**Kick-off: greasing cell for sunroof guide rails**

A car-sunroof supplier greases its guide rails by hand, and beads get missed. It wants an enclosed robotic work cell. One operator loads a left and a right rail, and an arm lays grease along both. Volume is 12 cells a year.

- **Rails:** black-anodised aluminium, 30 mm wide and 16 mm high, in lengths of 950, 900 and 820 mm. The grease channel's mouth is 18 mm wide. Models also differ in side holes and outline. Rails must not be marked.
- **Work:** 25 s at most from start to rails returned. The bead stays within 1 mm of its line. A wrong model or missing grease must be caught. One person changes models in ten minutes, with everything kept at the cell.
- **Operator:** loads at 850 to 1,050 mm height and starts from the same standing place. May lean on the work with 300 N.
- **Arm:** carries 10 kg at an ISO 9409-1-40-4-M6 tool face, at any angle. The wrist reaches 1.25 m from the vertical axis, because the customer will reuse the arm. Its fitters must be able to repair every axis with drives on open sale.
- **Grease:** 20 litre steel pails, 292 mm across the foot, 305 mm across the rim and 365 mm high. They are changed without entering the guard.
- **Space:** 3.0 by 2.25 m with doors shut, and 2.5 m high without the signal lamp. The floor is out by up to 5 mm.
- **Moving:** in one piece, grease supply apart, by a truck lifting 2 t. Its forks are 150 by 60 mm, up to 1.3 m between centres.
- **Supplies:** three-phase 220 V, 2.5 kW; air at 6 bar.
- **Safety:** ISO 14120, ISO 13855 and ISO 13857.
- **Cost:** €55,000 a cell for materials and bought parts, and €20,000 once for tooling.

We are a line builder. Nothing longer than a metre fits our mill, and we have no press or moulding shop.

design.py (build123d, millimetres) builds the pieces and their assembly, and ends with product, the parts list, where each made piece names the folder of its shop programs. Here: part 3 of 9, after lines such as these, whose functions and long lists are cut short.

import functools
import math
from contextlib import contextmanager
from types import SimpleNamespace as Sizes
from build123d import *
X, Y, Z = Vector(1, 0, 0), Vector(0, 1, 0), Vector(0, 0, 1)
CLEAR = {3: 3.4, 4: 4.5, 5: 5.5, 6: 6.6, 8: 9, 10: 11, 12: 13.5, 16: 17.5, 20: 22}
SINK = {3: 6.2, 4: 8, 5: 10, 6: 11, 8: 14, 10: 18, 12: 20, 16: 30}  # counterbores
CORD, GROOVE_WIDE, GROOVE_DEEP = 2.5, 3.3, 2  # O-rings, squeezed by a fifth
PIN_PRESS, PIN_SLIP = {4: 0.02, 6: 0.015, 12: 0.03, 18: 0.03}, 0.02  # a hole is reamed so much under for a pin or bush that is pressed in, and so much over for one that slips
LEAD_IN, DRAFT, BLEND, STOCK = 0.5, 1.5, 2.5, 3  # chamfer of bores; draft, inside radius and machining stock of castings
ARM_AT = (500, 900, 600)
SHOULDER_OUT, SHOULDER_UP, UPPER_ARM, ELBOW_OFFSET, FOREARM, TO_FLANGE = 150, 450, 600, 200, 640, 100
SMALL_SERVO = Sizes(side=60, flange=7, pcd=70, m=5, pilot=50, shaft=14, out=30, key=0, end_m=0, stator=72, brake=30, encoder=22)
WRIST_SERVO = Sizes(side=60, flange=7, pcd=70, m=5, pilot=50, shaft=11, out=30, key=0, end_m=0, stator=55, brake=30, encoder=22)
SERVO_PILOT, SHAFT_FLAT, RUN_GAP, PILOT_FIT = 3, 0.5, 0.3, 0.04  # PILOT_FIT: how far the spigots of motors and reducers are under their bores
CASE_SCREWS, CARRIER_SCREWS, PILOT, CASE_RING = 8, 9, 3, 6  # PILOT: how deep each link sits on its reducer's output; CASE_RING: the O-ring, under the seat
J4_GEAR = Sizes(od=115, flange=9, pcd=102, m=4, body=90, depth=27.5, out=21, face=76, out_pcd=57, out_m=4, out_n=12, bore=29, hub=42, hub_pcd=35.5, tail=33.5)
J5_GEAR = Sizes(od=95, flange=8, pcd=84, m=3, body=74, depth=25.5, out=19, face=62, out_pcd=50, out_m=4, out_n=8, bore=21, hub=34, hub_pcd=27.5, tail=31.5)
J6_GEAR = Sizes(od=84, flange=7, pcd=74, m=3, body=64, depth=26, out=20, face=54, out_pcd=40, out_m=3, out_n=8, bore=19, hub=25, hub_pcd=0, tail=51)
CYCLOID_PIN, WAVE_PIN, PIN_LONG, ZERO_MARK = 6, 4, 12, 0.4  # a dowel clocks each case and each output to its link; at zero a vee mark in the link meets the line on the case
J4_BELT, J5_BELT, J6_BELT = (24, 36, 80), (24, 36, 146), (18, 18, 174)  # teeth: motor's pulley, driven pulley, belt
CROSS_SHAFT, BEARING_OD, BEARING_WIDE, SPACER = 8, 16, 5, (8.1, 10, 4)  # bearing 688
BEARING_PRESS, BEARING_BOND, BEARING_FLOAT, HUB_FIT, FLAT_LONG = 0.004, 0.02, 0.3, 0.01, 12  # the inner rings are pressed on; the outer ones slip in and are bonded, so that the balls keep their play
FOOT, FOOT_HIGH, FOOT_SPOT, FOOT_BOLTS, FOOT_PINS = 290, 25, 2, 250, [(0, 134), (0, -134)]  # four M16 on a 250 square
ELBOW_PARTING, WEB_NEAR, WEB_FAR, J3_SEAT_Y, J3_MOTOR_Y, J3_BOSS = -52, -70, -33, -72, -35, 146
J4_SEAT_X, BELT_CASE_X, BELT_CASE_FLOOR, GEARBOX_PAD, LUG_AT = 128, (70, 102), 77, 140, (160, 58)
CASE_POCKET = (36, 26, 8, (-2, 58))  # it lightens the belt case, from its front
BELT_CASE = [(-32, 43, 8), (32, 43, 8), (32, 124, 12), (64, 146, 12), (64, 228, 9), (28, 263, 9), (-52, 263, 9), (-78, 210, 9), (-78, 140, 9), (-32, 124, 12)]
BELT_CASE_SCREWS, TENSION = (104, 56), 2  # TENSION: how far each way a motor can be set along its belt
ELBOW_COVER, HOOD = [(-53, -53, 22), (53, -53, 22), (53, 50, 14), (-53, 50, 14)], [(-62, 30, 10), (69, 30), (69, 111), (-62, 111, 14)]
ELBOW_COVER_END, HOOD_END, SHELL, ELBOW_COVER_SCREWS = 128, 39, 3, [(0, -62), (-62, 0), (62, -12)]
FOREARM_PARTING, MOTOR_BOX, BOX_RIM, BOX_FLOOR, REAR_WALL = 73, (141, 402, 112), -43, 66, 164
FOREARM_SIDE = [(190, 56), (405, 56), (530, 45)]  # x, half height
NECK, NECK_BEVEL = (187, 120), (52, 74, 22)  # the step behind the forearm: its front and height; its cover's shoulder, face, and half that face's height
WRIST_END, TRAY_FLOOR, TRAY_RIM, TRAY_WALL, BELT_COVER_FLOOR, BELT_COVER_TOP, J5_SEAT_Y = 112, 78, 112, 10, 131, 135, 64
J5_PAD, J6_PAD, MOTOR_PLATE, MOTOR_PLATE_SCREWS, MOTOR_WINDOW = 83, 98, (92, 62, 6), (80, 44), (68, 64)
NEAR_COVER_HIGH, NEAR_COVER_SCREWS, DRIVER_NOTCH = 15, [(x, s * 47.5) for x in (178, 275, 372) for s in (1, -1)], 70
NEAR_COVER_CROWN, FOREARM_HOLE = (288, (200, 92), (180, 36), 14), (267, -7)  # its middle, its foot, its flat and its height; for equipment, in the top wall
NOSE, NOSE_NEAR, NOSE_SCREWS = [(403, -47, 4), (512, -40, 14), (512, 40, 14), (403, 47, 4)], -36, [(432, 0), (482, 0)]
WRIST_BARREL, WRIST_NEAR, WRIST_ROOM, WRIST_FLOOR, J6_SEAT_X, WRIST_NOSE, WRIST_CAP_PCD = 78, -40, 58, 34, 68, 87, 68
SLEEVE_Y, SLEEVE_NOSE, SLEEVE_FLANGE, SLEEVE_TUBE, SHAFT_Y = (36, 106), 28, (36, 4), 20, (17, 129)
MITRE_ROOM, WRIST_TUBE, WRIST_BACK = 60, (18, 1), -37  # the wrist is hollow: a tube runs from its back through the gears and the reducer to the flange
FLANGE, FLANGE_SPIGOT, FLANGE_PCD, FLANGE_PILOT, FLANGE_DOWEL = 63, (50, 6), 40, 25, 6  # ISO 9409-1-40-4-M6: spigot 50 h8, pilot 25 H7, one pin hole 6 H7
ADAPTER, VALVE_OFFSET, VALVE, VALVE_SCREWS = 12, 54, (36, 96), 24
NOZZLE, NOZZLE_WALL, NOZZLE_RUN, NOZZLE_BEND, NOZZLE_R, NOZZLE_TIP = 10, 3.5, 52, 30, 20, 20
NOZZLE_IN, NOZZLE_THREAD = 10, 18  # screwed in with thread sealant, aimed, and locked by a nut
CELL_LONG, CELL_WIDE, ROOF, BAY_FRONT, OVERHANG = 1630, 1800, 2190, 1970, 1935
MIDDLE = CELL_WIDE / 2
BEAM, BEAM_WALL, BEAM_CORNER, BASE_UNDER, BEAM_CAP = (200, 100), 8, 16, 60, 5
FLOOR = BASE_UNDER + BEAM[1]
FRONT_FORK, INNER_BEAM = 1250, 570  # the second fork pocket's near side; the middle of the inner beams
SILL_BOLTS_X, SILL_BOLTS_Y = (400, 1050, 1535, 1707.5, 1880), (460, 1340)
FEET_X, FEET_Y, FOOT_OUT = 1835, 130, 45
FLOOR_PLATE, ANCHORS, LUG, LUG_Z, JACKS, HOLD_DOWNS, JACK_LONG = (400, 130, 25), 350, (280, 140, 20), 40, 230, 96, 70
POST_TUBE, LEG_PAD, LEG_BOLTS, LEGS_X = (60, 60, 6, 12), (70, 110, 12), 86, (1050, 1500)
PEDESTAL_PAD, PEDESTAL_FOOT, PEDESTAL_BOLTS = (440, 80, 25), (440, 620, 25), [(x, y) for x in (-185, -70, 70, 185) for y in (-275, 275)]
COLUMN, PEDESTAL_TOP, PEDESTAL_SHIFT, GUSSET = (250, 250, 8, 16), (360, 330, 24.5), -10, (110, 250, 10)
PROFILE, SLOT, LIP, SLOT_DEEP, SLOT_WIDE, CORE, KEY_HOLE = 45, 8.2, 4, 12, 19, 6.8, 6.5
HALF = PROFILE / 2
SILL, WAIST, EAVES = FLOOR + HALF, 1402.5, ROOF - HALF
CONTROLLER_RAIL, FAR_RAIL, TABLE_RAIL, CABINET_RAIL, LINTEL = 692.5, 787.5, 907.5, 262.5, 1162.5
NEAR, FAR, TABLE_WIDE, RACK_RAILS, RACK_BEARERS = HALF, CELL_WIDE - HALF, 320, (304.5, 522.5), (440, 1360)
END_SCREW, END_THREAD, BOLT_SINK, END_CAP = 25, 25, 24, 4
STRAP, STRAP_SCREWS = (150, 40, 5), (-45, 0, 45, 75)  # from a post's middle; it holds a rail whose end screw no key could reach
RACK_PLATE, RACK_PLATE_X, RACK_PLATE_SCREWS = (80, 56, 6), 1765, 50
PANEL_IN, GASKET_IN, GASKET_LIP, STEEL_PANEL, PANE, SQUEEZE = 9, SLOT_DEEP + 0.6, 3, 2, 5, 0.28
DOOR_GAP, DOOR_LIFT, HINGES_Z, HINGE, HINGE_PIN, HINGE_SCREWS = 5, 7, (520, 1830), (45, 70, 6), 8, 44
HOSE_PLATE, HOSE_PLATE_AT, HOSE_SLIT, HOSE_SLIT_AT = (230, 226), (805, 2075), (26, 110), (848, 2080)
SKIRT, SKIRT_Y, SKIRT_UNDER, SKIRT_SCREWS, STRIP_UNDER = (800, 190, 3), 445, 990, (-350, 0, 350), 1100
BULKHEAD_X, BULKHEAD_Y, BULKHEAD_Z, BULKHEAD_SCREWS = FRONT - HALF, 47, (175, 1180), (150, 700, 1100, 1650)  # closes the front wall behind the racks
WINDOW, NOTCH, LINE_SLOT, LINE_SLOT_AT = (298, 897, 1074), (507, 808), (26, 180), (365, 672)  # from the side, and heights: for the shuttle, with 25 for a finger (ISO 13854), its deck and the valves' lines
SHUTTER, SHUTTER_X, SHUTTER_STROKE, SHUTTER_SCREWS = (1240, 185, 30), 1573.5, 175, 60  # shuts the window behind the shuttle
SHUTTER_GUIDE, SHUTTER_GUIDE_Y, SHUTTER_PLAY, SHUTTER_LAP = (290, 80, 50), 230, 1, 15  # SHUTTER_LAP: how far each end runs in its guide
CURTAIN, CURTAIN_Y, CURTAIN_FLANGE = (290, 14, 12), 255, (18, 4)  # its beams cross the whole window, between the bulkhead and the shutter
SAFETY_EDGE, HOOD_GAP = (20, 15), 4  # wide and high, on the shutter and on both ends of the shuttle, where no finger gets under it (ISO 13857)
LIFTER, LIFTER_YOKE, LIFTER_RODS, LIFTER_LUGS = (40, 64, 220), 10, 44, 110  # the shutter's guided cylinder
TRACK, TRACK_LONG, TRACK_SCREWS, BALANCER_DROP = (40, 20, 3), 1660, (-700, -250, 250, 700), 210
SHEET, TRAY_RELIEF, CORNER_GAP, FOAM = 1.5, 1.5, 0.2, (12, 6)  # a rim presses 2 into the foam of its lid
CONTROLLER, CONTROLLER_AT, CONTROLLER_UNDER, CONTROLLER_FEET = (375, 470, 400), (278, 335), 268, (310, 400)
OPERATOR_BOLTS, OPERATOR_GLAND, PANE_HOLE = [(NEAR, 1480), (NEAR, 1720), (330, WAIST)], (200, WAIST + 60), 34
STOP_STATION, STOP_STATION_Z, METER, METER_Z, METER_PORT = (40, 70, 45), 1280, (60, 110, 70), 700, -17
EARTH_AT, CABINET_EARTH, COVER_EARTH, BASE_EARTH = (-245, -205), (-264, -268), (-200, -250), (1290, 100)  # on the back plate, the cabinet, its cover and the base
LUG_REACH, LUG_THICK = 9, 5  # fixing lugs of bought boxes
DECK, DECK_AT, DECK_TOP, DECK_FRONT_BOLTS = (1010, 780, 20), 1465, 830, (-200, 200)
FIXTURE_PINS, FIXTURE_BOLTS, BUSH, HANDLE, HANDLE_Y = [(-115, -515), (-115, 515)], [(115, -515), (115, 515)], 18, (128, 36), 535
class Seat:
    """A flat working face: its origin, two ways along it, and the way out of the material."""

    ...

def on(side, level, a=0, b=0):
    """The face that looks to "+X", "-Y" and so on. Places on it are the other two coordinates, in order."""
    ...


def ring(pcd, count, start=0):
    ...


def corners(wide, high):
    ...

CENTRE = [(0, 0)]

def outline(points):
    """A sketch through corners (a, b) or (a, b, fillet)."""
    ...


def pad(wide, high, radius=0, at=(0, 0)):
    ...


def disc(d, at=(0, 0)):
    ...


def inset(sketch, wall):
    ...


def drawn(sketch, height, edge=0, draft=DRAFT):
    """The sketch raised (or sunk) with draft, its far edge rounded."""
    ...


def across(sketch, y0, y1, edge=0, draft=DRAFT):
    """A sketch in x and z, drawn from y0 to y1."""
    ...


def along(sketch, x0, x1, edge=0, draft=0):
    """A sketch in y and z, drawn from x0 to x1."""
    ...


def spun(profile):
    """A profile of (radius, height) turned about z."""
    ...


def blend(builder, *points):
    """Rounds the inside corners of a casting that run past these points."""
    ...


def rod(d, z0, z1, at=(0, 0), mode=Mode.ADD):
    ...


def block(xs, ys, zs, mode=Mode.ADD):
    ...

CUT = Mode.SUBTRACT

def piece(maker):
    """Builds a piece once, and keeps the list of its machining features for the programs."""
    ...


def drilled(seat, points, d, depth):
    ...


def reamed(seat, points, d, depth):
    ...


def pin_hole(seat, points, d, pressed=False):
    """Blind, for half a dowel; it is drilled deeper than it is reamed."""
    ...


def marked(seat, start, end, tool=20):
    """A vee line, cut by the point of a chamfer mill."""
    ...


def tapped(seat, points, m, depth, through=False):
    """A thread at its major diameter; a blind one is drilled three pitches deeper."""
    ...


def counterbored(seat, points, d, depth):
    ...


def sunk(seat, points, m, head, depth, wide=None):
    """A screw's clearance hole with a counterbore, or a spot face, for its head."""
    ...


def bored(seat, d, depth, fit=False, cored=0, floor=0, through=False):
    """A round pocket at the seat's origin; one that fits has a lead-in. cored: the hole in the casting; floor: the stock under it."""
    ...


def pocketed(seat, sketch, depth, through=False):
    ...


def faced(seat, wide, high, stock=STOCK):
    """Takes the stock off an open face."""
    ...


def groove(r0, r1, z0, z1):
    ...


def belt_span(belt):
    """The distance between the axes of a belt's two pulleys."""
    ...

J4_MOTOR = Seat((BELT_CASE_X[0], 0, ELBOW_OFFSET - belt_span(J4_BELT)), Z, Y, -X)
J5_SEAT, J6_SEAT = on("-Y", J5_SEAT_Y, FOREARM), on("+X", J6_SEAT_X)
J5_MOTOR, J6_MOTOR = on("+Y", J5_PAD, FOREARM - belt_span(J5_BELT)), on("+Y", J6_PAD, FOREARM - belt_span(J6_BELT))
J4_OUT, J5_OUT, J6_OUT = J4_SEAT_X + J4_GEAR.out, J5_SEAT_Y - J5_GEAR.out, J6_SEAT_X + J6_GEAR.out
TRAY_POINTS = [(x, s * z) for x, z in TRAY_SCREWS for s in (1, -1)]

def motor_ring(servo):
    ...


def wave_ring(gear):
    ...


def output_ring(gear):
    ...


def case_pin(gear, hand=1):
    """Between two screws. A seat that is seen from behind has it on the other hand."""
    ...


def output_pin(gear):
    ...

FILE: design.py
@piece
def make_belt_case():
    front, span = Seat((BELT_CASE_X[1], 0, ELBOW_OFFSET), Z, Y, X), belt_span(J4_BELT)
    room = outline([(-span - 24, -23, 20), (-span + 40, -24.5), (-52, -28), (-40, -38, 12), (47, -38, 30), (47, 38, 30), (-40, 38, 12), (-52, 28), (-span + 40, 24.5), (-span - 24, 23, 20)])
    with BuildPart() as case:
        add(along(outline(BELT_CASE), *BELT_CASE_X))
        for pocket in (room, pad(*CASE_POCKET)):
            pocketed(front, pocket, BELT_CASE_X[1] - BELT_CASE_FLOOR)
        bored(front, J4_GEAR.body + 2 * TENSION + 2, 2.5)
        drilled(front, corners(*BELT_CASE_SCREWS[::-1]), 5 + 2 * TENSION, BELT_CASE_X[1] - BELT_CASE_X[0])  # the case slides to tension the belt
        bored(J4_MOTOR, SMALL_SERVO.pilot + 0.2, BELT_CASE_FLOOR - BELT_CASE_X[0] + 1)
        bored(J4_MOTOR.offset(0, span), J4_GEAR.bore + 3, BELT_CASE_FLOOR - BELT_CASE_X[0], through=True)
        tapped(J4_MOTOR, motor_ring(SMALL_SERVO), SMALL_SERVO.m, BELT_CASE_FLOOR - BELT_CASE_X[0] + 2)
    return case.part


@piece
def make_elbow_cover():
    with BuildPart() as cover:
        add(across(outline(ELBOW_COVER), WEB_FAR, ELBOW_COVER_END, 12, 1))
        add(across(outline(HOOD), WEB_FAR, HOOD_END, draft=0))
        add([across(disc(20, at), WEB_FAR, WEB_FAR + 5, draft=0) for at in ELBOW_COVER_SCREWS])
        add(across(inset(outline(ELBOW_COVER), SHELL), WEB_FAR, ELBOW_COVER_END - SHELL, 12 - SHELL, 1), mode=CUT)
        add(across(inset(outline(HOOD), SHELL), WEB_FAR, HOOD_END - SHELL, draft=0), mode=CUT)
        block((50, 70), (WEB_FAR, HOOD_END - SHELL), (42, 108), CUT)  # open toward the belt case
        add(along(pad(18, 36, 8, (101, 0)), 44, 56), mode=CUT)  # ways to the sockets of J3 and J4
        add(across(pad(18, 30, 8, (-39, J4_MOTOR.origin.Z)), HOOD_END - 5, HOOD_END + 1, draft=0), mode=CUT)
        drilled(on("+Y", WEB_FAR + 5), ELBOW_COVER_SCREWS, CLEAR[4], 5)
    return cover.part


LINER = [(12.5, 0), (17.9, 0), (17.9, 2), (13.8, 2), (13.8, 74), (12.5, 74)]  # radius, length


@piece
def make_cable_liner():
    with BuildPart() as liner:
        add(spun(LINER))
    return liner.part


# ======== Arm: forearm
def tray_outline(wall=0):
    (x0, h0), (x1, h1), (x2, h2) = FOREARM_SIDE
    with BuildSketch() as side:
        add(outline([(x0, -h0, 22), (x1, -h1, 200), (x2, -h2, 200), (FOREARM, -h2), (FOREARM, h2), (x2, h2, 200), (x1, h1, 200), (x0, h0, 22)]))
        with Locations((FOREARM, 0)):
            Circle(WRIST_END / 2)
        fillet(side.vertices().filter_by_position(Axis.X, FOREARM - 45, FOREARM - 20), 80)
    return inset(side.sketch, wall) if wall else side.sketch


def box_outline(wall=0, rear=0):
    x0, x1, high = MOTOR_BOX
    return pad(x1 - x0 - 2 * wall - rear, high - 2 * wall, 16 - wall / 2, ((x0 + x1 + rear) / 2, 0))


@functools.cache
def cast_forearm():
    with BuildPart() as arm:
        add(across(tray_outline(), FOREARM_PARTING, TRAY_RIM + 2, draft=1.1))
        add(across(tray_outline(), FOREARM_PARTING, BOX_FLOOR, draft=1.1))
        add(across(box_outline(), FOREARM_PARTING, BOX_RIM - 2, draft=1.1))
        add(across(box_outline(), FOREARM_PARTING, TRAY_FLOOR + 2, 5, 1.1))
        for face, edge in ((BOX_RIM - 2, 0), (TRAY_FLOOR + 4, 5)):
            add(across(pad(NECK[0] - MOTOR_BOX[0] - 1, NECK[1], 6, ((MOTOR_BOX[0] + NECK[0] + 1) / 2, 0)), FOREARM_PARTING, face, edge, 1.1))
        add(across(tray_outline(TRAY_WALL + 1), TRAY_RIM + 2, TRAY_FLOOR, 4), mode=CUT)
        add(across(box_outline(12, 13), BOX_RIM - 2, BOX_FLOOR, 5, 1.1), mode=CUT)
        add(across(pad(60, DRIVER_NOTCH + 6, 5, (MOTOR_BOX[1], 0)), BOX_RIM - 2, DRIVER_NOTCH / 2 + 3, 4), mode=CUT)  # way for the key to the J4 screws
        add(across(disc(WRIST_END - 8, (FOREARM, 0)), FOREARM_PARTING, J5_SEAT_Y - STOCK, 2))
        add(across(disc(WRIST_END - 16, (FOREARM, 0)), FOREARM_PARTING, J5_SEAT_Y + J5_GEAR.depth - 1.5, 2))
        blend(arm, (FOREARM - WRIST_END / 2 + 4, BOX_FLOOR, 0))
        for seat in (J5_MOTOR, J6_MOTOR):
            x = seat.origin.X
            add(across(pad(MOTOR_PLATE[0] + 12, MOTOR_BOX[2] - 14, 6, (x - 3, 0)), FOREARM_PARTING, seat.origin.Y + 2))
            for reach in (30, -30):
                add(across(pad(MOTOR_WINDOW[0] + 2, MOTOR_WINDOW[1] + 2, 6, (x, 0)), FOREARM_PARTING + reach, FOREARM_PARTING), mode=CUT)
        for reach in (30, -30):
            add(across(disc(J5_GEAR.body - 5, (FOREARM, 0)), FOREARM_PARTING + reach, FOREARM_PARTING), mode=CUT)
    return arm.part


@piece
def make_forearm():
    rear = on("-X", J4_OUT - PILOT)
    with BuildPart() as arm:
        add(cast_forearm())
        faced(on("+Y", TRAY_RIM, 443), 520, WRIST_END + 6, 5)
        tapped(on("+Y", TRAY_RIM), TRAY_POINTS, 4, 10)
        for seat in (J5_MOTOR, J6_MOTOR):
            pocketed(seat.offset(2), pad(MOTOR_PLATE[0] + 2 * TENSION, MOTOR_PLATE[1] + 14, 7), 2)
            tapped(seat, corners(*MOTOR_PLATE_SCREWS), 4, 8)
        faced(on("-Y", BOX_RIM, sum(MOTOR_BOX[:2]) / 2), 272, NECK[1] + 6, 2)
        pocketed(on("-Y", BOX_RIM, REAR_WALL + 14), pad(28, 84, 11), 80)  # seat of the J4 screws
        tapped(on("-Y", BOX_RIM), NEAR_COVER_SCREWS, 4, 8)
        tapped(on("-Y", BOX_FLOOR), NOSE_SCREWS, 4, TRAY_FLOOR - BOX_FLOOR, through=True)
        tapped(on("+Z", MOTOR_BOX[2] / 2), [FOREARM_HOLE], 5, 8)
        bored(J5_SEAT.offset(STOCK), WRIST_END - 4, STOCK, cored=J5_GEAR.body - 8)
        bored(J5_SEAT, J5_GEAR.body, J5_GEAR.depth, fit=True, cored=J5_GEAR.body - 8, through=True)
        tapped(J5_SEAT, wave_ring(J5_GEAR), J5_GEAR.m, 7)
        pin_hole(J5_SEAT, case_pin(J5_GEAR), WAVE_PIN, pressed=True)
        faced(rear.offset(0, 18), 140, NECK[1] + 8, 6)
        bored(rear, J4_GEAR.face, PILOT, fit=True)
        bored(rear.offset(-PILOT), 2 * LINER[1][0] + 0.2, LINER[2][1])
        bored(rear.offset(-PILOT - LINER[2][1]), 2 * LINER[0][0] + 1, REAR_WALL - J4_OUT - LINER[2][1], through=True)
        drilled(rear.offset(-PILOT), output_ring(J4_GEAR), CLEAR[J4_GEAR.out_m], REAR_WALL - J4_OUT)
        pin_hole(rear.offset(-PILOT), [p[::-1] for p in output_pin(J4_GEAR)], WAVE_PIN)
        marked(rear, (0, 2 - J4_GEAR.face / 2), (0, -NECK[1] / 2 - 2))
    return arm.part


@functools.cache
def cast_belt_cover():
    with BuildPart() as cover:
        add(across(tray_outline(0.4), BELT_COVER_FLOOR, BELT_COVER_TOP, 3.5))
        add(across(tray_outline(0.4), BELT_COVER_FLOOR, TRAY_RIM - 2))
        add(across(tray_outline(TRAY_WALL), TRAY_RIM - 2, BELT_COVER_FLOOR, 3), mode=CUT)
    return cover.part


@piece
def make_belt_cover():
    with BuildPart() as cover:
        add(cast_belt_cover())
        faced(on("-Y", TRAY_RIM, 443), 520, WRIST_END + 6, 2)
        sunk(on("+Y", BELT_COVER_TOP), TRAY_POINTS, 4, 2, BELT_COVER_TOP - TRAY_RIM, 10)
    return cover.part


def cover_crown(y, wall=0):
    """It rises from that face in four bevels."""
    x, foot, flat, high = NEAR_COVER_CROWN
    with BuildPart() as crown:
        loft([Plane.XZ.offset(h - y) * pad(long - 2 * wall, wide - 2 * wall, 5, (x, 0)) for (long, wide), h in ((foot, 0), (flat, high))], ruled=True)
    return crown.part


@piece
def make_forearm_cover():
    face = BOX_RIM - NEAR_COVER_HIGH
    with BuildPart() as cover:
        add(across(box_outline(2.5, 3), BOX_RIM, face, 5, 6))
        add(cover_crown(face))
        shoulder, front, half = NECK_BEVEL
        side = [(BOX_RIM, NECK[1] / 2 - 2.5), (-shoulder, NECK[1] / 2 - 2.5, 3), (-front, half, 6)]
        add(along(outline(side + [(y, -z, *r) for y, z, *r in side[::-1]]), J4_OUT - PILOT, NECK[0] - 2))
        add(along(outline([(face + 4, -38), (face + 4, 38), (SHELL - front, half - 3), (SHELL - front, 3 - half)]), J4_OUT + 3, NECK[0] - 2 - SHELL), mode=CUT)
        add(across(box_outline(13, 6), BOX_RIM, face + SHELL, 3, 6), mode=CUT)
        add(cover_crown(face + SHELL, 2 * SHELL), mode=CUT)
        sunk(on("-Y", face - 2 * SHELL), NEAR_COVER_SCREWS, 4, NEAR_COVER_HIGH + 2 * SHELL - 6, NEAR_COVER_HIGH + 2 * SHELL)
    return cover.part


@piece
def make_forearm_nose():
    with BuildPart() as nose:
        add(across(outline(NOSE), BOX_FLOOR, NOSE_NEAR, draft=0))
        chamfer(nose.faces().sort_by(Axis.Y)[0].edges(), 3)
        add(across(inset(outline(NOSE), SHELL), BOX_FLOOR - 4, NOSE_NEAR + SHELL + 1, draft=0), mode=CUT)
        block((NOSE[0][0], NOSE[0][0] + 8), (NOSE_NEAR + 8, DRIVER_NOTCH / 2), (-DRIVER_NOTCH / 2, DRIVER_NOTCH / 2), CUT)
        drilled(on("-Y", NOSE_NEAR), NOSE_SCREWS, SINK[4] + 1, SHELL + 1)
        drilled(on("-Y", BOX_FLOOR - 4), NOSE_SCREWS, CLEAR[4], 4)
    return nose.part


@piece
def make_motor_plate():
    long, wide, thick = MOTOR_PLATE
    with BuildPart() as plate:
        with BuildSketch():
            RectangleRounded(long, wide, 4)
            Circle(WRIST_SERVO.pilot / 2 + 0.15, mode=CUT)
            for x, y in corners(*MOTOR_PLATE_SCREWS):
                with Locations((x * 1.03, y)):  # slots, open to the ends, to tension the belt
                    SlotOverall(CLEAR[4] + 4 * TENSION, CLEAR[4], mode=CUT)
        extrude(amount=thick)
        tapped(on("+Z", thick), motor_ring(WRIST_SERVO), WRIST_SERVO.m, thick, through=True)
    return plate.part


# ======== Arm: wrist and tool
@functools.cache
def cast_wrist():
    """Solid; a core forms its two rooms."""
    r, near, far, nose = WRIST_BARREL / 2, WRIST_NEAR - STOCK, J5_OUT + PILOT + STOCK, J6_SEAT_X + STOCK
    with BuildPart() as wrist:
        add(Rot(-90, 0, 0) * spun([(0, near - 2), (r, near - 2), (r, far + 2), (0, far + 2)]))
        add(Rot(0, 90, 0) * spun([(0, 0), (r - 8, 0), (WRIST_NOSE / 2, 44, 30), (WRIST_NOSE / 2, nose + 2), (0, nose + 2)]))
        blend(wrist, (r, 0, 0))
        plan = outline([(-2 * r, near - 1), (nose + 1, near - 1), (nose + 1, far + 1), (-2 * r, far + 1)])
        add(drawn(plan, 2 * r) + drawn(plan, -2 * r), mode=Mode.INTERSECT)
    return wrist.part

@piece
def make_wrist_housing():
    near, far = on("-Y", WRIST_NEAR), on("+Y", J5_OUT + PILOT)
    with BuildPart() as wrist:
        add(cast_wrist())
        bored(near.offset(STOCK + 1), WRIST_BARREL + 4, STOCK + 1, cored=WRIST_ROOM - 8)
        bored(near, WRIST_ROOM, WRIST_FLOOR - WRIST_NEAR, fit=True, cored=WRIST_ROOM - 8, floor=STOCK + 1)
        tapped(near, ring(WRIST_CAP_PCD, 4, 45), 3, 9)
        faced(far, WRIST_BARREL + 6, WRIST_BARREL + 6, STOCK + 1)
        bored(far, J5_GEAR.face, PILOT, fit=True)
        bored(far.offset(-PILOT), SLEEVE_FLANGE[0] + 0.4, SLEEVE_FLANGE[1])
        bored(far.offset(-PILOT - SLEEVE_FLANGE[1]), SLEEVE_NOSE, J5_OUT - SLEEVE_FLANGE[1] - WRIST_FLOOR, fit=True, through=True)
        drilled(far.offset(-PILOT), output_ring(J5_GEAR), CLEAR[J5_GEAR.out_m], J5_OUT - WRIST_FLOOR)
        pin_hole(far.offset(-PILOT), output_pin(J5_GEAR), WAVE_PIN)
        marked(far, (2 - J5_GEAR.face / 2, 0), (-WRIST_BARREL / 2 - 2, 0))
        faced(J6_SEAT, WRIST_NOSE + 6, WRIST_NOSE + 6, STOCK + 1)
        bored(J6_SEAT, J6_GEAR.body, J6_GEAR.depth + 1, fit=True, cored=J6_GEAR.body - 8)
        bored(J6_SEAT.offset(-J6_GEAR.depth - 1), MITRE_ROOM, 29, cored=MITRE_ROOM - 8)
        counterbored(on("-X", WRIST_BACK - 3), CENTRE, WRIST_TUBE[0] + 8, 3)
        reamed(on("+X", 2 - WRIST_ROOM / 2), CENTRE, WRIST_TUBE[0] + PIN_SLIP, 12)
        tapped(J6_SEAT, wave_ring(J6_GEAR), J6_GEAR.m, 7)
        pin_hole(J6_SEAT, case_pin(J6_GEAR), WAVE_PIN, pressed=True)
    return wrist.part


CAP_SPIGOT, CAP_RING = (WRIST_ROOM - 0.1, 8), 4  # CAP_RING: the O-ring, under the seat
WRIST_CAP = [(0, -CAP_SPIGOT[1]), (CAP_SPIGOT[0] / 2 - 0.5, -CAP_SPIGOT[1]), (CAP_SPIGOT[0] / 2, 0.5 - CAP_SPIGOT[1]), (CAP_SPIGOT[0] / 2, 0), (WRIST_BARREL / 2, 0), (WRIST_BARREL / 2, 3), (WRIST_BARREL / 2 - 1, 4), (0, 4)]
SLEEVE_LONG, SLEEVE_STEP = SLEEVE_Y[1] - SLEEVE_Y[0], J5_OUT - SLEEVE_Y[0]
SLEEVE_OUTSIDE = [(SLEEVE_NOSE / 2 - 0.51, 0), (SLEEVE_NOSE / 2 - 0.01, 0.5), (SLEEVE_NOSE / 2 - 0.01, SLEEVE_STEP - SLEEVE_FLANGE[1]), (SLEEVE_FLANGE[0] / 2, SLEEVE_STEP - SLEEVE_FLANGE[1]),
                  (SLEEVE_FLANGE[0] / 2, SLEEVE_STEP), (SLEEVE_TUBE / 2, SLEEVE_STEP), (SLEEVE_TUBE / 2, SLEEVE_LONG - 0.5), (SLEEVE_TUBE / 2 - 0.5, SLEEVE_LONG)]
RING_SEAT, JOURNAL, SHAFT_END = (BEARING_OD + BEARING_BOND) / 2, (CROSS_SHAFT + BEARING_PRESS) / 2, (CROSS_SHAFT - HUB_FIT) / 2
SLEEVE_INSIDE = [(RING_SEAT + 0.3, 0), (RING_SEAT, 0.3), (RING_SEAT, BEARING_WIDE), (6.75, BEARING_WIDE), (6.75, SLEEVE_LONG - BEARING_WIDE - BEARING_FLOAT),
                 (RING_SEAT, SLEEVE_LONG - BEARING_WIDE - BEARING_FLOAT), (RING_SEAT, SLEEVE_LONG - 0.3), (RING_SEAT + 0.3, SLEEVE_LONG)]
SHAFT_LONG = SHAFT_Y[1] - SHAFT_Y[0]
SHAFT_ENDS = [[(r, y - SHAFT_Y[0]) for r, y in ((SHAFT_END - 0.5, end), (SHAFT_END, end + s * 0.5), (SHAFT_END, seat - s), (JOURNAL, seat), (JOURNAL, seat + s * BEARING_WIDE), (5, seat + s * BEARING_WIDE))]
              for end, seat, s in zip(SHAFT_Y, SLEEVE_Y, (1, -1))]  # each from its end to the shoulder behind its bearing
FLANGE_HIGH = TO_FLANGE - J6_OUT
FLANGE_STEP, SPIGOT_R = FLANGE_HIGH - FLANGE_SPIGOT[1], FLANGE_SPIGOT[0] / 2 - 0.01
FLANGE_OUTSIDE = [(FLANGE / 2 - 0.5, -PILOT), (FLANGE / 2, 0.5 - PILOT), (FLANGE / 2, FLANGE_STEP - 0.5), (FLANGE / 2 - 0.5, FLANGE_STEP), (SPIGOT_R, FLANGE_STEP), (SPIGOT_R, FLANGE_HIGH - 0.5), (SPIGOT_R - 0.5, FLANGE_HIGH)]
FLANGE_INSIDE = [(J6_GEAR.face / 2 + 0.5, -PILOT), (J6_GEAR.face / 2, 0.5 - PILOT), (J6_GEAR.face / 2, 0), (FLANGE_PILOT / 2, 0), (FLANGE_PILOT / 2, FLANGE_HIGH - 0.5), (FLANGE_PILOT / 2 + 0.5, FLANGE_HIGH)]


@piece
def make_wrist_cap():
    with BuildPart() as cap:
        add(spun(WRIST_CAP))
        groove(CAP_SPIGOT[0] / 2 - GROOVE_DEEP, CAP_SPIGOT[0] / 2, -CAP_RING - GROOVE_WIDE / 2, -CAP_RING + GROOVE_WIDE / 2)
        drilled(on("+Z", 4), ring(WRIST_CAP_PCD, 4, 45), CLEAR[3], 4)
        tapped(on("+Z", 4), CENTRE, 8, 4 + CAP_SPIGOT[1], through=True)  # grease for the mitre gears
    return cap.part


@piece
def make_wrist_tube():
    """It keeps a tool's lines off the gears; its narrow gap in the hollow shaft keeps the grease in."""
    with BuildPart() as liner:
        extrude(disc(WRIST_TUBE[0]) - disc(WRIST_TUBE[0] - 2 * WRIST_TUBE[1]), amount=J6_OUT - WRIST_BACK)
    return liner.part


@piece
def make_bearing_sleeve():
    with BuildPart() as sleeve:
        add(spun(SLEEVE_OUTSIDE + SLEEVE_INSIDE[::-1]))
    return sleeve.part


@piece
def make_cross_shaft():
    with BuildPart() as shaft:
        add(spun([(0, 0), *SHAFT_ENDS[0], *SHAFT_ENDS[1][::-1], (0, SHAFT_LONG)]))
        for end in (0, SHAFT_LONG):  # flats for the set screws
            pocketed(on("+X", CROSS_SHAFT / 2, 0, end), pad(2 * FLAT_LONG, 2 * FLAT_LONG, 6), SHAFT_FLAT)
    return shaft.part


@piece
def make_tool_flange():
    face = on("+Z", FLANGE_HIGH)
    with BuildPart() as flange:
        add(spun(FLANGE_OUTSIDE + FLANGE_INSIDE[::-1]))
        sunk(face, output_ring(J6_GEAR), J6_GEAR.out_m, 4, FLANGE_HIGH)
        tapped(face, ring(FLANGE_PCD, 4, 45), 6, FLANGE_HIGH, through=True)
        reamed(face, [(FLANGE_PCD / 2, 0)], FLANGE_DOWEL + PIN_SLIP, FLANGE_HIGH)
        reamed(face, output_pin(J6_GEAR), WAVE_PIN + PIN_SLIP, FLANGE_HIGH)
        marked(on("+Z", FLANGE_STEP), (-SPIGOT_R - 3, 0), (-FLANGE / 2 - 1, 0), tool=5)
    return flange.part


ADAPTER_OUTLINE = [(-FLANGE / 2, -FLANGE / 2, 31), (FLANGE / 2, -FLANGE / 2, 20), (VALVE_OFFSET + 20, -20, 8), (VALVE_OFFSET + 20, 20, 8), (FLANGE / 2, FLANGE / 2, 20), (-FLANGE / 2, FLANGE / 2, 31)]


@piece
def make_tool_adapter():
    """Its recess, 50 H7, goes over the flange's spigot."""
    face = on("+Z", PILOT + ADAPTER)
    with BuildPart() as adapter:
        extrude(outline(ADAPTER_OUTLINE), amount=PILOT + ADAPTER)
        bored(on("-Z", 0), FLANGE_SPIGOT[0], PILOT, fit=True)
        drilled(face, ring(FLANGE_PCD, 4, 45), CLEAR[6], ADAPTER)
        reamed(face, [(FLANGE_PCD / 2, 0)], FLANGE_DOWEL - PIN_PRESS[FLANGE_DOWEL], ADAPTER)
        drilled(face.offset(0, VALVE_OFFSET), corners(VALVE_SCREWS, VALVE_SCREWS), CLEAR[4], PILOT + ADAPTER)
    return adapter.part


@piece
def make_grease_valve():
    side, long = VALVE
    with BuildPart() as valve:
        add(drawn(pad(side, side, 4), 44, draft=0))  # air cylinder
        rod(20, 44, 54)
        add(Pos(0, 0, 54) * drawn(pad(side - 8, side - 8, 3), long - 64, draft=0))  # grease chamber
        rod(20, long - 10, long)
        add(along(disc(14, (0, 70)), 0, side / 2 + 14))  # swivel, G1/4
        add(along(disc(10, (0, 32)), 0, side / 2 + 10))  # air opens it, a spring shuts it
        tapped(on("-Z", 0), corners(VALVE_SCREWS, VALVE_SCREWS), 4, 16)
        tapped(on("+Z", long), CENTRE, NOZZLE, NOZZLE_IN + 2)
        rod(NOZZLE - 2 * NOZZLE_WALL, 68, long, mode=CUT)
        add(along(disc(5, (0, 70)), -1, side), mode=CUT)
    return valve.part


@piece
def make_nozzle():
    with BuildPart() as nozzle:
        with BuildLine(Plane.XZ) as path:
            run = Line((0, 0), (0, NOZZLE_RUN))
            bend = JernArc(run @ 1, run % 1, NOZZLE_R, -NOZZLE_BEND)
            Line(bend @ 1, bend @ 1 + (bend % 1) * NOZZLE_TIP)
        with BuildSketch():
            Circle(NOZZLE / 2)
            Circle(NOZZLE / 2 - NOZZLE_WALL, mode=CUT)
        sweep(path=path.line)
    return nozzle.part


# ======== Base and pedestal
def tube(section, long):
    """Rectangular tube along z, about its middle."""
    wide, high, wall, corner = section
    with BuildSketch() as cut:
        RectangleRounded(wide, high, corner)
        RectangleRounded(wide - 2 * wall, high - 2 * wall, corner - wall, mode=CUT)
    extrude(cut.sketch, amount=long / 2, both=True)


def plate(size, corner=0):
    extrude(pad(size[0], size[1], corner), amount=size[2])


def pair(span, across_x=True):
    return [(s * span / 2, 0) if across_x else (0, s * span / 2) for s in (-1, 1)]


def pin_holes(seat, points, depth):
    """The round pin is pressed in; the diamond pin is turned to its place and bonded."""
    reamed(seat, points[:1], 12 - PIN_PRESS[12], depth)
    reamed(seat, points[1:], 12 + PIN_SLIP, depth)


BEAM_SECTION, SILL_OFF = (*BEAM, BEAM_WALL, BEAM_CORNER), BEAM[0] / 2 - HALF
LONG_BEAM, BAY_BEAM = FRONT_FORK - BEAM[0], BAY_FRONT - BEAM_CAP - FRONT_FORK - BEAM[0]
# The base is too large for the mill, so deck and pedestal are levelled on its pads with shim foil, which isn't drawn
LEG_LONG, DECK_UNDER = DECK_TOP - DECK[2] - LEG_PAD[2] - FLOOR, DECK_TOP - DECK[2]
COLUMN_FOOT = FLOOR + PEDESTAL_PAD[2] + PEDESTAL_FOOT[2]
COLUMN_LONG, BEARER_LONG = ARM_AT[2] - PEDESTAL_TOP[2] - COLUMN_FOOT, 500


def base_beam(long, bolts=()):
    with BuildPart() as beam:
        tube(BEAM_SECTION, long)
        if bolts:
            tapped(on("+Y", BEAM[1] / 2), [(-SILL_OFF, s) for s in bolts], 8, BEAM_WALL, through=True)
    return beam.part


@piece
def make_rear_fork_tube():
    return base_beam(CELL_WIDE, [y - MIDDLE for y in SILL_BOLTS_Y])


@piece
def make_front_fork_tube():
    with BuildPart() as beam:
        tube(BEAM_SECTION, CELL_WIDE)
        tapped(on("+Y", BEAM[1] / 2), [(FRONT_FORK + BEAM[0] / 2 - BASE_EARTH[0], BASE_EARTH[1] - MIDDLE)], 6, BEAM_WALL, through=True)
    return beam.part


@piece
def make_side_beam():
    return base_beam(LONG_BEAM, [x - BEAM[0] - LONG_BEAM / 2 for x in SILL_BOLTS_X[:2]])


@piece
def make_bay_beam():
    return base_beam(BAY_BEAM, [x - FRONT_FORK - BEAM[0] - BAY_BEAM / 2 for x in SILL_BOLTS_X[2:]])


@piece
def make_front_beam():
    return base_beam(CELL_WIDE - 2 * BEAM[0], [y - MIDDLE for y in SILL_BOLTS_Y])


@piece
def make_inner_beam():
    return base_beam(LONG_BEAM)


@piece
def make_short_beam():
    return base_beam(BAY_FRONT - FRONT_FORK - 2 * BEAM[0])


@piece
def make_beam_cap():
    with BuildPart() as cap:
        plate((BEAM[0] - 4, BEAM[1] - 4, BEAM_CAP), BEAM_CORNER - 2)
    return cap.part


@piece
def make_foot_lug():
    top = on("+Z", LUG[2], 0, FOOT_OUT - 5)
    with BuildPart() as lug:
        plate(LUG, 10)
        tapped(top, pair(JACKS), 20, LUG[2], through=True)
        drilled(top, pair(HOLD_DOWNS), CLEAR[16], LUG[2])
    return lug.part


@piece
def make_floor_plate():
    top = on("+Z", FLOOR_PLATE[2])
    with BuildPart() as foot:
        plate(FLOOR_PLATE, 15)
        tapped(top, pair(HOLD_DOWNS), 16, FLOOR_PLATE[2], through=True)
        drilled(top, pair(ANCHORS), CLEAR[20], FLOOR_PLATE[2])
    return foot.part


@piece
def make_slide_leg():
    with BuildPart() as leg:
        tube(POST_TUBE, LEG_LONG)
        drilled(on("+X", POST_TUBE[0] / 2), CENTRE, 6, POST_TUBE[2])  # vent
    return leg.part


@piece
def make_leg_pad():
    with BuildPart() as top:
        plate(LEG_PAD, 6)
        tapped(on("+Z", LEG_PAD[2]), pair(LEG_BOLTS, False), 8, LEG_PAD[2], through=True)
    return top.part


@piece
def make_controller_bearer():
    with BuildPart() as bearer:
        tube(POST_TUBE, BEARER_LONG)
        tapped(on("+Y", POST_TUBE[1] / 2), pair(CONTROLLER_FEET[1] + 56, False), 6, POST_TUBE[2], through=True)
    return bearer.part


@piece
def make_tube_plug():
    wide, high, wall, corner = POST_TUBE
    with BuildPart() as plug:
        plate((wide, high, END_CAP), corner)
        extrude(pad(wide - 2 * wall, high - 2 * wall, corner - wall), amount=-12)
        extrude(pad(wide - 2 * wall - 6, high - 2 * wall - 6, 3), amount=-12, mode=CUT)
    return plug.part


@piece
def make_pedestal_pad():
    with BuildPart() as seat:
        plate(PEDESTAL_PAD, 6)
        tapped(on("+Z", PEDESTAL_PAD[2]), [(x, (PEDESTAL_FOOT[1] - PEDESTAL_PAD[1]) / 2 + y) for x, y in PEDESTAL_BOLTS if y < 0], 16, PEDESTAL_PAD[2], through=True)
    return seat.part


@piece
def make_pedestal_foot():
    with BuildPart() as foot:
        plate(PEDESTAL_FOOT, 20)
        rod(120, 0, PEDESTAL_FOOT[2], mode=CUT)
        drilled(on("+Z", PEDESTAL_FOOT[2]), PEDESTAL_BOLTS, CLEAR[16], PEDESTAL_FOOT[2])
    return foot.part


@piece
def make_pedestal_column():
    with BuildPart() as column:
        tube(COLUMN, COLUMN_LONG)
    return column.part


@piece
def make_gusset():
    with BuildPart() as gusset:
        extrude(outline([(14, 0), (GUSSET[0], 0), (GUSSET[0], 20), (20, GUSSET[1]), (0, GUSSET[1]), (0, 14)]), amount=GUSSET[2])
    return gusset.part


@piece
def make_pedestal_top():
    face = on("+Z", PEDESTAL_TOP[2], -PEDESTAL_SHIFT)
    with BuildPart() as top:
        plate(PEDESTAL_TOP, 20)
        tapped(face, corners(FOOT_BOLTS, FOOT_BOLTS), 16, PEDESTAL_TOP[2], through=True)
        pin_holes(face, FOOT_PINS, PEDESTAL_TOP[2])
    return top.part


# ======== Guard
BARS, PANELS = {}, {}  # filled by the layout: each bar's length, threads and holes; each panel's opening and thickness


def quarters(points):
    return [[(x, y), (-y, x), (-x, -y), (y, -x)][k] for k in range(4) for x, y in points]


SLOT_SIDE = [(HALF, 2 - HALF), (HALF, -SLOT / 2), (HALF - LIP, -SLOT / 2), (HALF - LIP, -SLOT_WIDE / 2), (HALF - LIP - 2.5, -SLOT_WIDE / 2), (HALF - SLOT_DEEP, -SLOT / 2 - 0.4)]
PROFILE_OUTLINE = quarters(SLOT_SIDE + [(x, -y) for x, y in SLOT_SIDE[::-1]])
PROFILE_VOIDS = [[(a * x, b * y) for x, y in ((12.5, 12.5), (19.5, 12.5), (19.5, 19.5), (12.5, 19.5))] for a in (1, -1) for b in (1, -1)]


def profile_bar(name):
    bar = BARS[name]
    with BuildPart() as rail:
        with BuildSketch():
            add(outline(PROFILE_OUTLINE))
            add([outline(void) for void in PROFILE_VOIDS], mode=CUT)
            Circle(CORE / 2, mode=CUT)
        extrude(amount=bar.long)
        for end in sorted(bar.threads):
            tapped(on("+Z", bar.long) if end else on("-Z", 0), CENTRE, 8, END_THREAD, through=True)
        for side, s in sorted(bar.keys):  # for the key to a neighbour's end screw
            drilled(on(side, HALF), [(0, s)], KEY_HOLE, PROFILE)
        for side, s in sorted(bar.bolts):
            sunk(on(side, HALF), [(0, s)], 8, BOLT_SINK, PROFILE)
    return rail.part


def notched(wide, high, reach, notch=0):
    """An opening grown into the slots round it, less the corners."""
    a, b = wide / 2 - notch, high / 2 - notch
    corner = [(wide / 2 + reach, b), (a, b), (a, high / 2 + reach)]
    return [(sx * x, sy * y) for sx, sy in ((1, 1), (-1, 1), (-1, -1), (1, -1)) for x, y in corner[::sx * sy]]


def panel_outline(wide, high):
    """Its inner corners take the router's radius."""
    return outline([(*p, 3.5) if k % 3 == 1 else p for k, p in enumerate(notched(wide, high, PANEL_IN, 1.5))])


def slot_panel(name):
    wide, high, thick = PANELS[name]
    with BuildPart() as panel:
        extrude(panel_outline(wide, high), amount=thick)
        if name == "Operator pane":
            pocketed(on("+Z", thick, OPERATOR_GLAND[0] - (NEAR + MIDDLE) / 2, OPERATOR_GLAND[1] - (WAIST + EAVES) / 2), disc(PANE_HOLE), thick, through=True)
        if name == "Hose pane":
            pocketed(on("+Z", thick, HOSE_SLIT_AT[0] - (NEAR + MIDDLE) / 2, HOSE_SLIT_AT[1] - (WAIST + EAVES) / 2), pad(HOSE_SLIT[0], HOSE_SLIT[1] - 20, 12), thick, through=True)
    return panel.part


@piece
def make_gasket(wide, high, thick):
    """Drawn free: the slot squeezes its lips onto the panel."""
    with BuildPart() as gasket:
        extrude(Plane.XY.offset(thick / 2) * outline(notched(wide, high, GASKET_IN)), amount=SLOT / 2 + SQUEEZE * (SLOT - thick) / 2, both=True)
        extrude(panel_outline(wide, high), amount=thick, mode=CUT)
        extrude(pad(wide - 2 * GASKET_LIP, high - 2 * GASKET_LIP), amount=SLOT, both=True, mode=CUT)
    return gasket.part


@piece
def make_near_rear_post():
    return profile_bar("Near rear post")


@piece
def make_near_second_post():
    return profile_bar("Near second post")


@piece
def make_near_front_post():
    return profile_bar("Near front post")


@piece
def make_bay_post():
    return profile_bar("Bay post")


@piece
def make_far_rear_post():
    return profile_bar("Far rear post")


@piece
def make_far_second_post():
    return profile_bar("Far second post")


@piece
def make_far_front_post():
    return profile_bar("Far front post")


@piece
def make_rear_middle_post():
    return profile_bar("Rear middle post")


@piece
def make_cabinet_post():
    return profile_bar("Cabinet post")


@piece
def make_rear_sill():
    return profile_bar("Rear sill")


@piece
def make_bay_sill():
    return profile_bar("Bay sill")


@piece
def make_cabinet_sill():
    return profile_bar("Cabinet sill")


@piece
def make_short_sill():
    return profile_bar("Short sill")


@piece
def make_door_sill():
    return profile_bar("Door sill")


@piece
def make_front_sill():
    return profile_bar("Front sill")


@piece
def make_end_sill():
    return profile_bar("End sill")


@piece
def make_cross_rail():
    return profile_bar("Cross rail")


@piece
def make_bay_rail():
    return profile_bar("Bay rail")


@piece
def make_near_table_rail():
    return profile_bar("Near table rail")


@piece
def make_far_table_rail():
    return profile_bar("Far table rail")


@piece
def make_rear_bay_rail():
    return profile_bar("Rear bay rail")


@piece
def make_cabinet_rail():
    return profile_bar("Cabinet rail")


@piece
def make_cabinet_head_rail():
    return profile_bar("Cabinet head rail")


@piece
def make_waist_rail():
    return profile_bar("Waist rail")


@piece
def make_half_rail():
    return profile_bar("Half rail")


@piece
def make_lintel():
    return profile_bar("Lintel")


@piece
def make_front_mullion():
    return profile_bar("Front mullion")


@piece
def make_eaves_rail():
    return profile_bar("Eaves rail")


@piece
def make_roof_end_rail():
    return profile_bar("Roof end rail")


@piece
def make_door_stile():
    return profile_bar("Door stile")


@piece
def make_door_rail():
    return profile_bar("Door rail")


@piece
def make_bay_side_panel():
    return slot_panel("Bay side panel")


@piece
def make_table_sheet():
    return slot_panel("Table sheet")


@piece
def make_narrow_panel():
    return slot_panel("Narrow panel")


@piece
def make_controller_panel():
    return slot_panel("Controller panel")


@piece
def make_far_panel():
    return slot_panel("Far panel")


@piece
def make_far_pane():
    return slot_panel("Far pane")


@piece
def make_cabinet_panel():
    return slot_panel("Cabinet panel")


@piece
def make_narrow_pane():
    return slot_panel("Narrow pane")


@piece
def make_wide_pane():
    return slot_panel("Wide pane")


@piece
def make_rear_panel():
    return slot_panel("Rear panel")


@piece
def make_hose_pane():
    return slot_panel("Hose pane")


@piece
def make_end_pane():
    return slot_panel("End pane")


@piece
def make_front_panel():
    return slot_panel("Front panel")


@piece
def make_operator_pane():
    return slot_panel("Operator pane")


@piece
def make_rear_roof_pane():
    return slot_panel("Rear roof pane")


@piece
def make_front_roof_pane():
    return slot_panel("Front roof pane")


@piece
def make_door_panel():
    return slot_panel("Door panel")


@piece
def make_door_pane():
    return slot_panel("Door pane")


@piece
def make_slot_nut():
    """Its shoulders lie on z = 0, and the slot runs along x."""
    with BuildPart() as nut:
        add(along(outline([(3.9, 2.5), (3.9, 0), (8, 0), (8, -2.5), (4.5, -6.5), (-4.5, -6.5), (-8, -2.5), (-8, 0), (-3.9, 0), (-3.9, 2.5)]), -10, 10))
        tapped(on("+Z", 2.5), CENTRE, 6, 9, through=True)
    return nut.part


@piece
def make_strap():
    middle = (STRAP_SCREWS[0] + STRAP_SCREWS[-1]) / 2
    with BuildPart() as strap:
        extrude(pad(*STRAP[:2], 5, (middle, 0)), amount=STRAP[2])
        drilled(on("+Z", STRAP[2]), [(s, 0) for s in STRAP_SCREWS], CLEAR[6], STRAP[2])
    return strap.part


@piece
def make_rack_plate():
    """Drawn from the bearer's slot, and level with its top."""
    with BuildPart() as side:
        extrude(pad(*RACK_PLATE[:2], 5, (0, HALF - RACK_PLATE[1] / 2)), amount=RACK_PLATE[2])
        drilled(on("+Z", RACK_PLATE[2]), pair(RACK_PLATE_SCREWS), CLEAR[6], RACK_PLATE[2])
    return side.part


def mirrored(points):
    """Places on the front wall, on both sides of its middle."""
    return [(side, z) for y, z in points for side in (y, CELL_WIDE - y)]


BULKHEAD_POINTS = [(y, z) for y in BULKHEAD_SCREWS for z in (*RACK_RAILS, DECK_UNDER - HALF)] + mirrored([(BULKHEAD_SCREWS[0], TABLE_RAIL)])
LINTEL_POINTS = [(y, LINTEL) for y in BULKHEAD_SCREWS[:3]]
GUIDE_POINTS, CURTAIN_POINTS = (mirrored([(y, z) for z in (TABLE_RAIL, LINTEL)]) for y in (SHUTTER_GUIDE_Y, CURTAIN_Y))
SHUTTER_TOP = WINDOW[2] + SAFETY_EDGE[1] + SHUTTER[1]  # when it is open


@piece
def make_bulkhead():
    top, (side, low, high) = on("+Z", SHEET), WINDOW
    with BuildPart() as wall:
        with BuildSketch():
            add(pad(CELL_WIDE - 2 * BULKHEAD_Y, BULKHEAD_Z[1] - BULKHEAD_Z[0], 3, (MIDDLE, sum(BULKHEAD_Z) / 2)))
            add(pad(CELL_WIDE - 2 * side, high - low, 3, (MIDDLE, (low + high) / 2)), mode=CUT)
            add(pad(CELL_WIDE - 2 * NOTCH[0], high - NOTCH[1], 1, (MIDDLE, (NOTCH[1] + high) / 2)), mode=CUT)
            add(pad(*LINE_SLOT, 12, LINE_SLOT_AT), mode=CUT)
        extrude(amount=SHEET)
        drilled(top, BULKHEAD_POINTS + LINTEL_POINTS + GUIDE_POINTS + CURTAIN_POINTS + [(BULKHEAD_SCREWS[3] + y, LINTEL) for _, y in lugs(STOP_STATION)], CLEAR[6], SHEET)
    return wall.part


@piece
def make_edge_strip():
    wide, long = LINE_SLOT
    with BuildPart() as strip:
        extrude(pad(wide + 4, long + 4, 14), amount=SHEET + 2)
        extrude(pad(wide + 4, long + 4, 14), amount=SHEET, mode=CUT)
        extrude(pad(wide + 4, long + 4, 14), amount=-2)
        extrude(pad(wide, long, 12), amount=SHEET)
        extrude(pad(wide - 6, long - 6, 9), amount=SHEET + 2, both=True, mode=CUT)
    return strip.part


@piece
def make_shutter():
    """It hangs by its flange at -y."""
    with BuildPart() as shutter:
        tray(*SHUTTER)
        drilled(on("-Y", -SHUTTER[1] / 2, 0, SHUTTER[2] / 2), pair(SHUTTER_SCREWS), CLEAR[5], SHEET)
    return shutter.part


@piece
def make_shutter_guide():
    """Its top lies on the bulkhead, and +y points to the window. It bridges the curtain's stick; the shutter's end runs in the deep rebate, whose lip takes a push from outside."""
    (long, wide, high), end = SHUTTER_GUIDE, MIDDLE - SHUTTER[0] / 2 - SHUTTER_GUIDE_Y
    top, bridge, stick = on("+Z", high), CURTAIN[2] + 1, CURTAIN_Y - CURTAIN_FLANGE[0] / 2 - 1 - SHUTTER_GUIDE_Y
    with BuildPart() as guide:
        extrude(pad(long, wide, 0, (0, end + SHUTTER_LAP - wide / 2)), amount=high)
        pocketed(top.offset(0, 0, stick + 32), pad(long + 30, 64, 11), bridge)
        pocketed(top.offset(-bridge, 0, end - SHUTTER_PLAY + 15), pad(long + 30, 30, 11), BULKHEAD_X - SHEET - SHUTTER_X + SHUTTER[2] + SHUTTER_PLAY - bridge)
        drilled(top, pair(LINTEL - TABLE_RAIL), CLEAR[6], high)
    return guide.part


@piece
def make_safety_edge(long):
    """A hollow rubber profile with a contact strip inside, on its adhesive foot."""
    wide, high = SAFETY_EDGE
    with BuildPart() as edge:
        add(along(outline([(-wide / 2, 0), (wide / 2, 0), (wide / 2, high, 3), (-wide / 2, high, 3)]), -long / 2, long / 2))
        add(along(pad(wide - 4, high - 5, 1.5, (0, high / 2 + 0.5)), 3 - long / 2, long / 2 - 3), mode=CUT)
    return edge.part


LIFTER_AXIS, LIFTER_FOOT = BULKHEAD_X - SHUTTER_X + SHUTTER[2] / 2, LIFTER_YOKE + 2  # from the wall; over the shutter


@piece
def make_shutter_cylinder_body():
    """Drawn from the shutter's top, with its wall at +x."""
    deep, wide, long = LIFTER
    lug = on("-X", LIFTER_AXIS - LUG_THICK, 0, WAIST - SHUTTER_TOP)
    with BuildPart() as body:
        block((LIFTER_AXIS - deep, LIFTER_AXIS), (-wide / 2, wide / 2), (LIFTER_FOOT, LIFTER_FOOT + long))
        add(along(pad(LIFTER_LUGS + 2 * LUG_REACH, 24, 4, (0, lug.origin.Z)), LIFTER_AXIS - LUG_THICK, LIFTER_AXIS))
        rod(16, LIFTER_FOOT + 20, LIFTER_FOOT + 30 + SHUTTER_STROKE, mode=CUT)
        rod(8.1, LIFTER_FOOT, LIFTER_FOOT + 20, mode=CUT)
        rod(3, LIFTER_FOOT + 30, LIFTER_FOOT + long, mode=CUT)  # vent: no air ever presses the shutter down
        for at in pair(LIFTER_RODS, False):
            rod(10.1, LIFTER_FOOT, LIFTER_FOOT + long, at, CUT)
        drilled(lug, pair(LIFTER_LUGS), CLEAR[6], LUG_THICK)
    return body.part


@piece
def make_shutter_cylinder_rod():
    piston = LIFTER_FOOT + 20 + SHUTTER_STROKE
    with BuildPart() as yoke:
        plate((22, SHUTTER_SCREWS + 16, LIFTER_YOKE), 3)
        rod(8, 0, piston)
        rod(15.9, piston, piston + 10)
        for at in pair(LIFTER_RODS, False):
            rod(10, 0, LIFTER_FOOT + LIFTER[2], at)
        tapped(on("-Z", 0), pair(SHUTTER_SCREWS, False), 5, LIFTER_YOKE, through=True)
    return yoke.part


@piece
def make_end_cap():
    """The ribs of its pin stand 0.3 over the core hole, and are drawn squeezed flat"""
    with BuildPart() as cap:
        add(drawn(pad(PROFILE, PROFILE, 3), END_CAP, 1.5, 0))
        add(spun([(0, 0), (CORE / 2, 0), (CORE / 2, -9), (CORE / 2 - 1, -10), (0, -10)]))
    return cap.part


def hinge_leaf(side, knuckles):
    """The pin stands on y; the leaf's back lies HINGE_PIN below it."""
    wide, high, thick = HINGE
    block((side * 9, side * wide), (-high / 2, high / 2), (-HINGE_PIN, thick - HINGE_PIN))
    for y0, y1 in knuckles:
        add(across(disc(2 * HINGE_PIN - 1), y0, y1, draft=0))
        block((0, side * 10), (y0, y1), (1 - HINGE_PIN, thick - HINGE_PIN))
    drilled(on("+Z", thick - HINGE_PIN, side * (HALF + DOOR_GAP / 2)), pair(HINGE_SCREWS, False), CLEAR[6], thick)


@piece
def make_hinge_frame_leaf():
    with BuildPart() as leaf:
        hinge_leaf(1, [(-HINGE[1] / 2, -15.2), (15.2, HINGE[1] / 2)])
        add(across(disc(7), -16, 16, draft=0))
    return leaf.part


@piece
def make_hinge_door_leaf():
    with BuildPart() as leaf:
        hinge_leaf(-1, [(-15, 15)])
        add(across(disc(7.1), -16, 16, draft=0), mode=CUT)
    return leaf.part


@piece
def make_door_handle(span, high):
    with BuildPart() as handle:
        add(across(outline([(-span / 2 - 8, 0), (span / 2 + 8, 0), (span / 2 + 8, high, 16), (-span / 2 - 8, high, 16)]), -8, 8, draft=0))
        add(across(outline([(8 - span / 2, -1), (span / 2 - 8, -1), (span / 2 - 8, high - 10, 8), (8 - span / 2, high - 10, 8)]), -9, 9, draft=0), mode=CUT)
        if high > HANDLE[1]:
            sunk(on("+Z", high), pair(span), 6, high - 10, high)
        else:
            tapped(on("-Z", 0), pair(span), 6, 12)
    return handle.part


HOSE_PLATE_BOLTS = [(720, EAVES), (MIDDLE, 1990), (MIDDLE, 2110)]


@piece
def make_hose_entry_plate():
    top = on("+Z", STEEL_PANEL, -HOSE_PLATE_AT[0], -HOSE_PLATE_AT[1])
    with BuildPart() as entry:
        plate((*HOSE_PLATE, STEEL_PANEL), 6)
        extrude(pad(*HOSE_SLIT, 12, tuple(top.at(*HOSE_SLIT_AT))[:2]), amount=STEEL_PANEL, mode=CUT)
        drilled(top, HOSE_PLATE_BOLTS, CLEAR[6], STEEL_PANEL)
    return entry.part


@piece
def make_guard_skirt():
    with BuildPart() as skirt:
        plate(SKIRT)
        drilled(on("+Z", SKIRT[2], 0, LINTEL - SKIRT_UNDER - SKIRT[1] / 2), [(y, 0) for y in SKIRT_SCREWS], CLEAR[6], SKIRT[2])
    return skirt.part


SKIRT_POINTS = [(s * SKIRT_Y + y, 0) for s in (-1, 1) for y in SKIRT_SCREWS]


@piece
def make_skirt_strip():
    with BuildPart() as strip:
        extrude(pad(CELL_WIDE - 2 * PROFILE, LINTEL + HALF - STRIP_UNDER, 2, (0, (STRIP_UNDER + HALF - LINTEL) / 2)), amount=SKIRT[2])
        drilled(on("+Z", SKIRT[2]), SKIRT_POINTS, CLEAR[6], SKIRT[2])
    return strip.part


@piece
def make_balancer_track():
    wide, high, wall = TRACK
    with BuildPart() as track:
        block((-wide / 2, wide / 2), (0, high), (-TRACK_LONG / 2, TRACK_LONG / 2))
        block((wall - wide / 2, wide / 2 - wall), (wall, high), (-TRACK_LONG / 2, TRACK_LONG / 2), CUT)
        drilled(on("+Y", wall), [(0, s) for s in TRACK_SCREWS] + pair(50, False), CLEAR[6], wall)
    return track.part
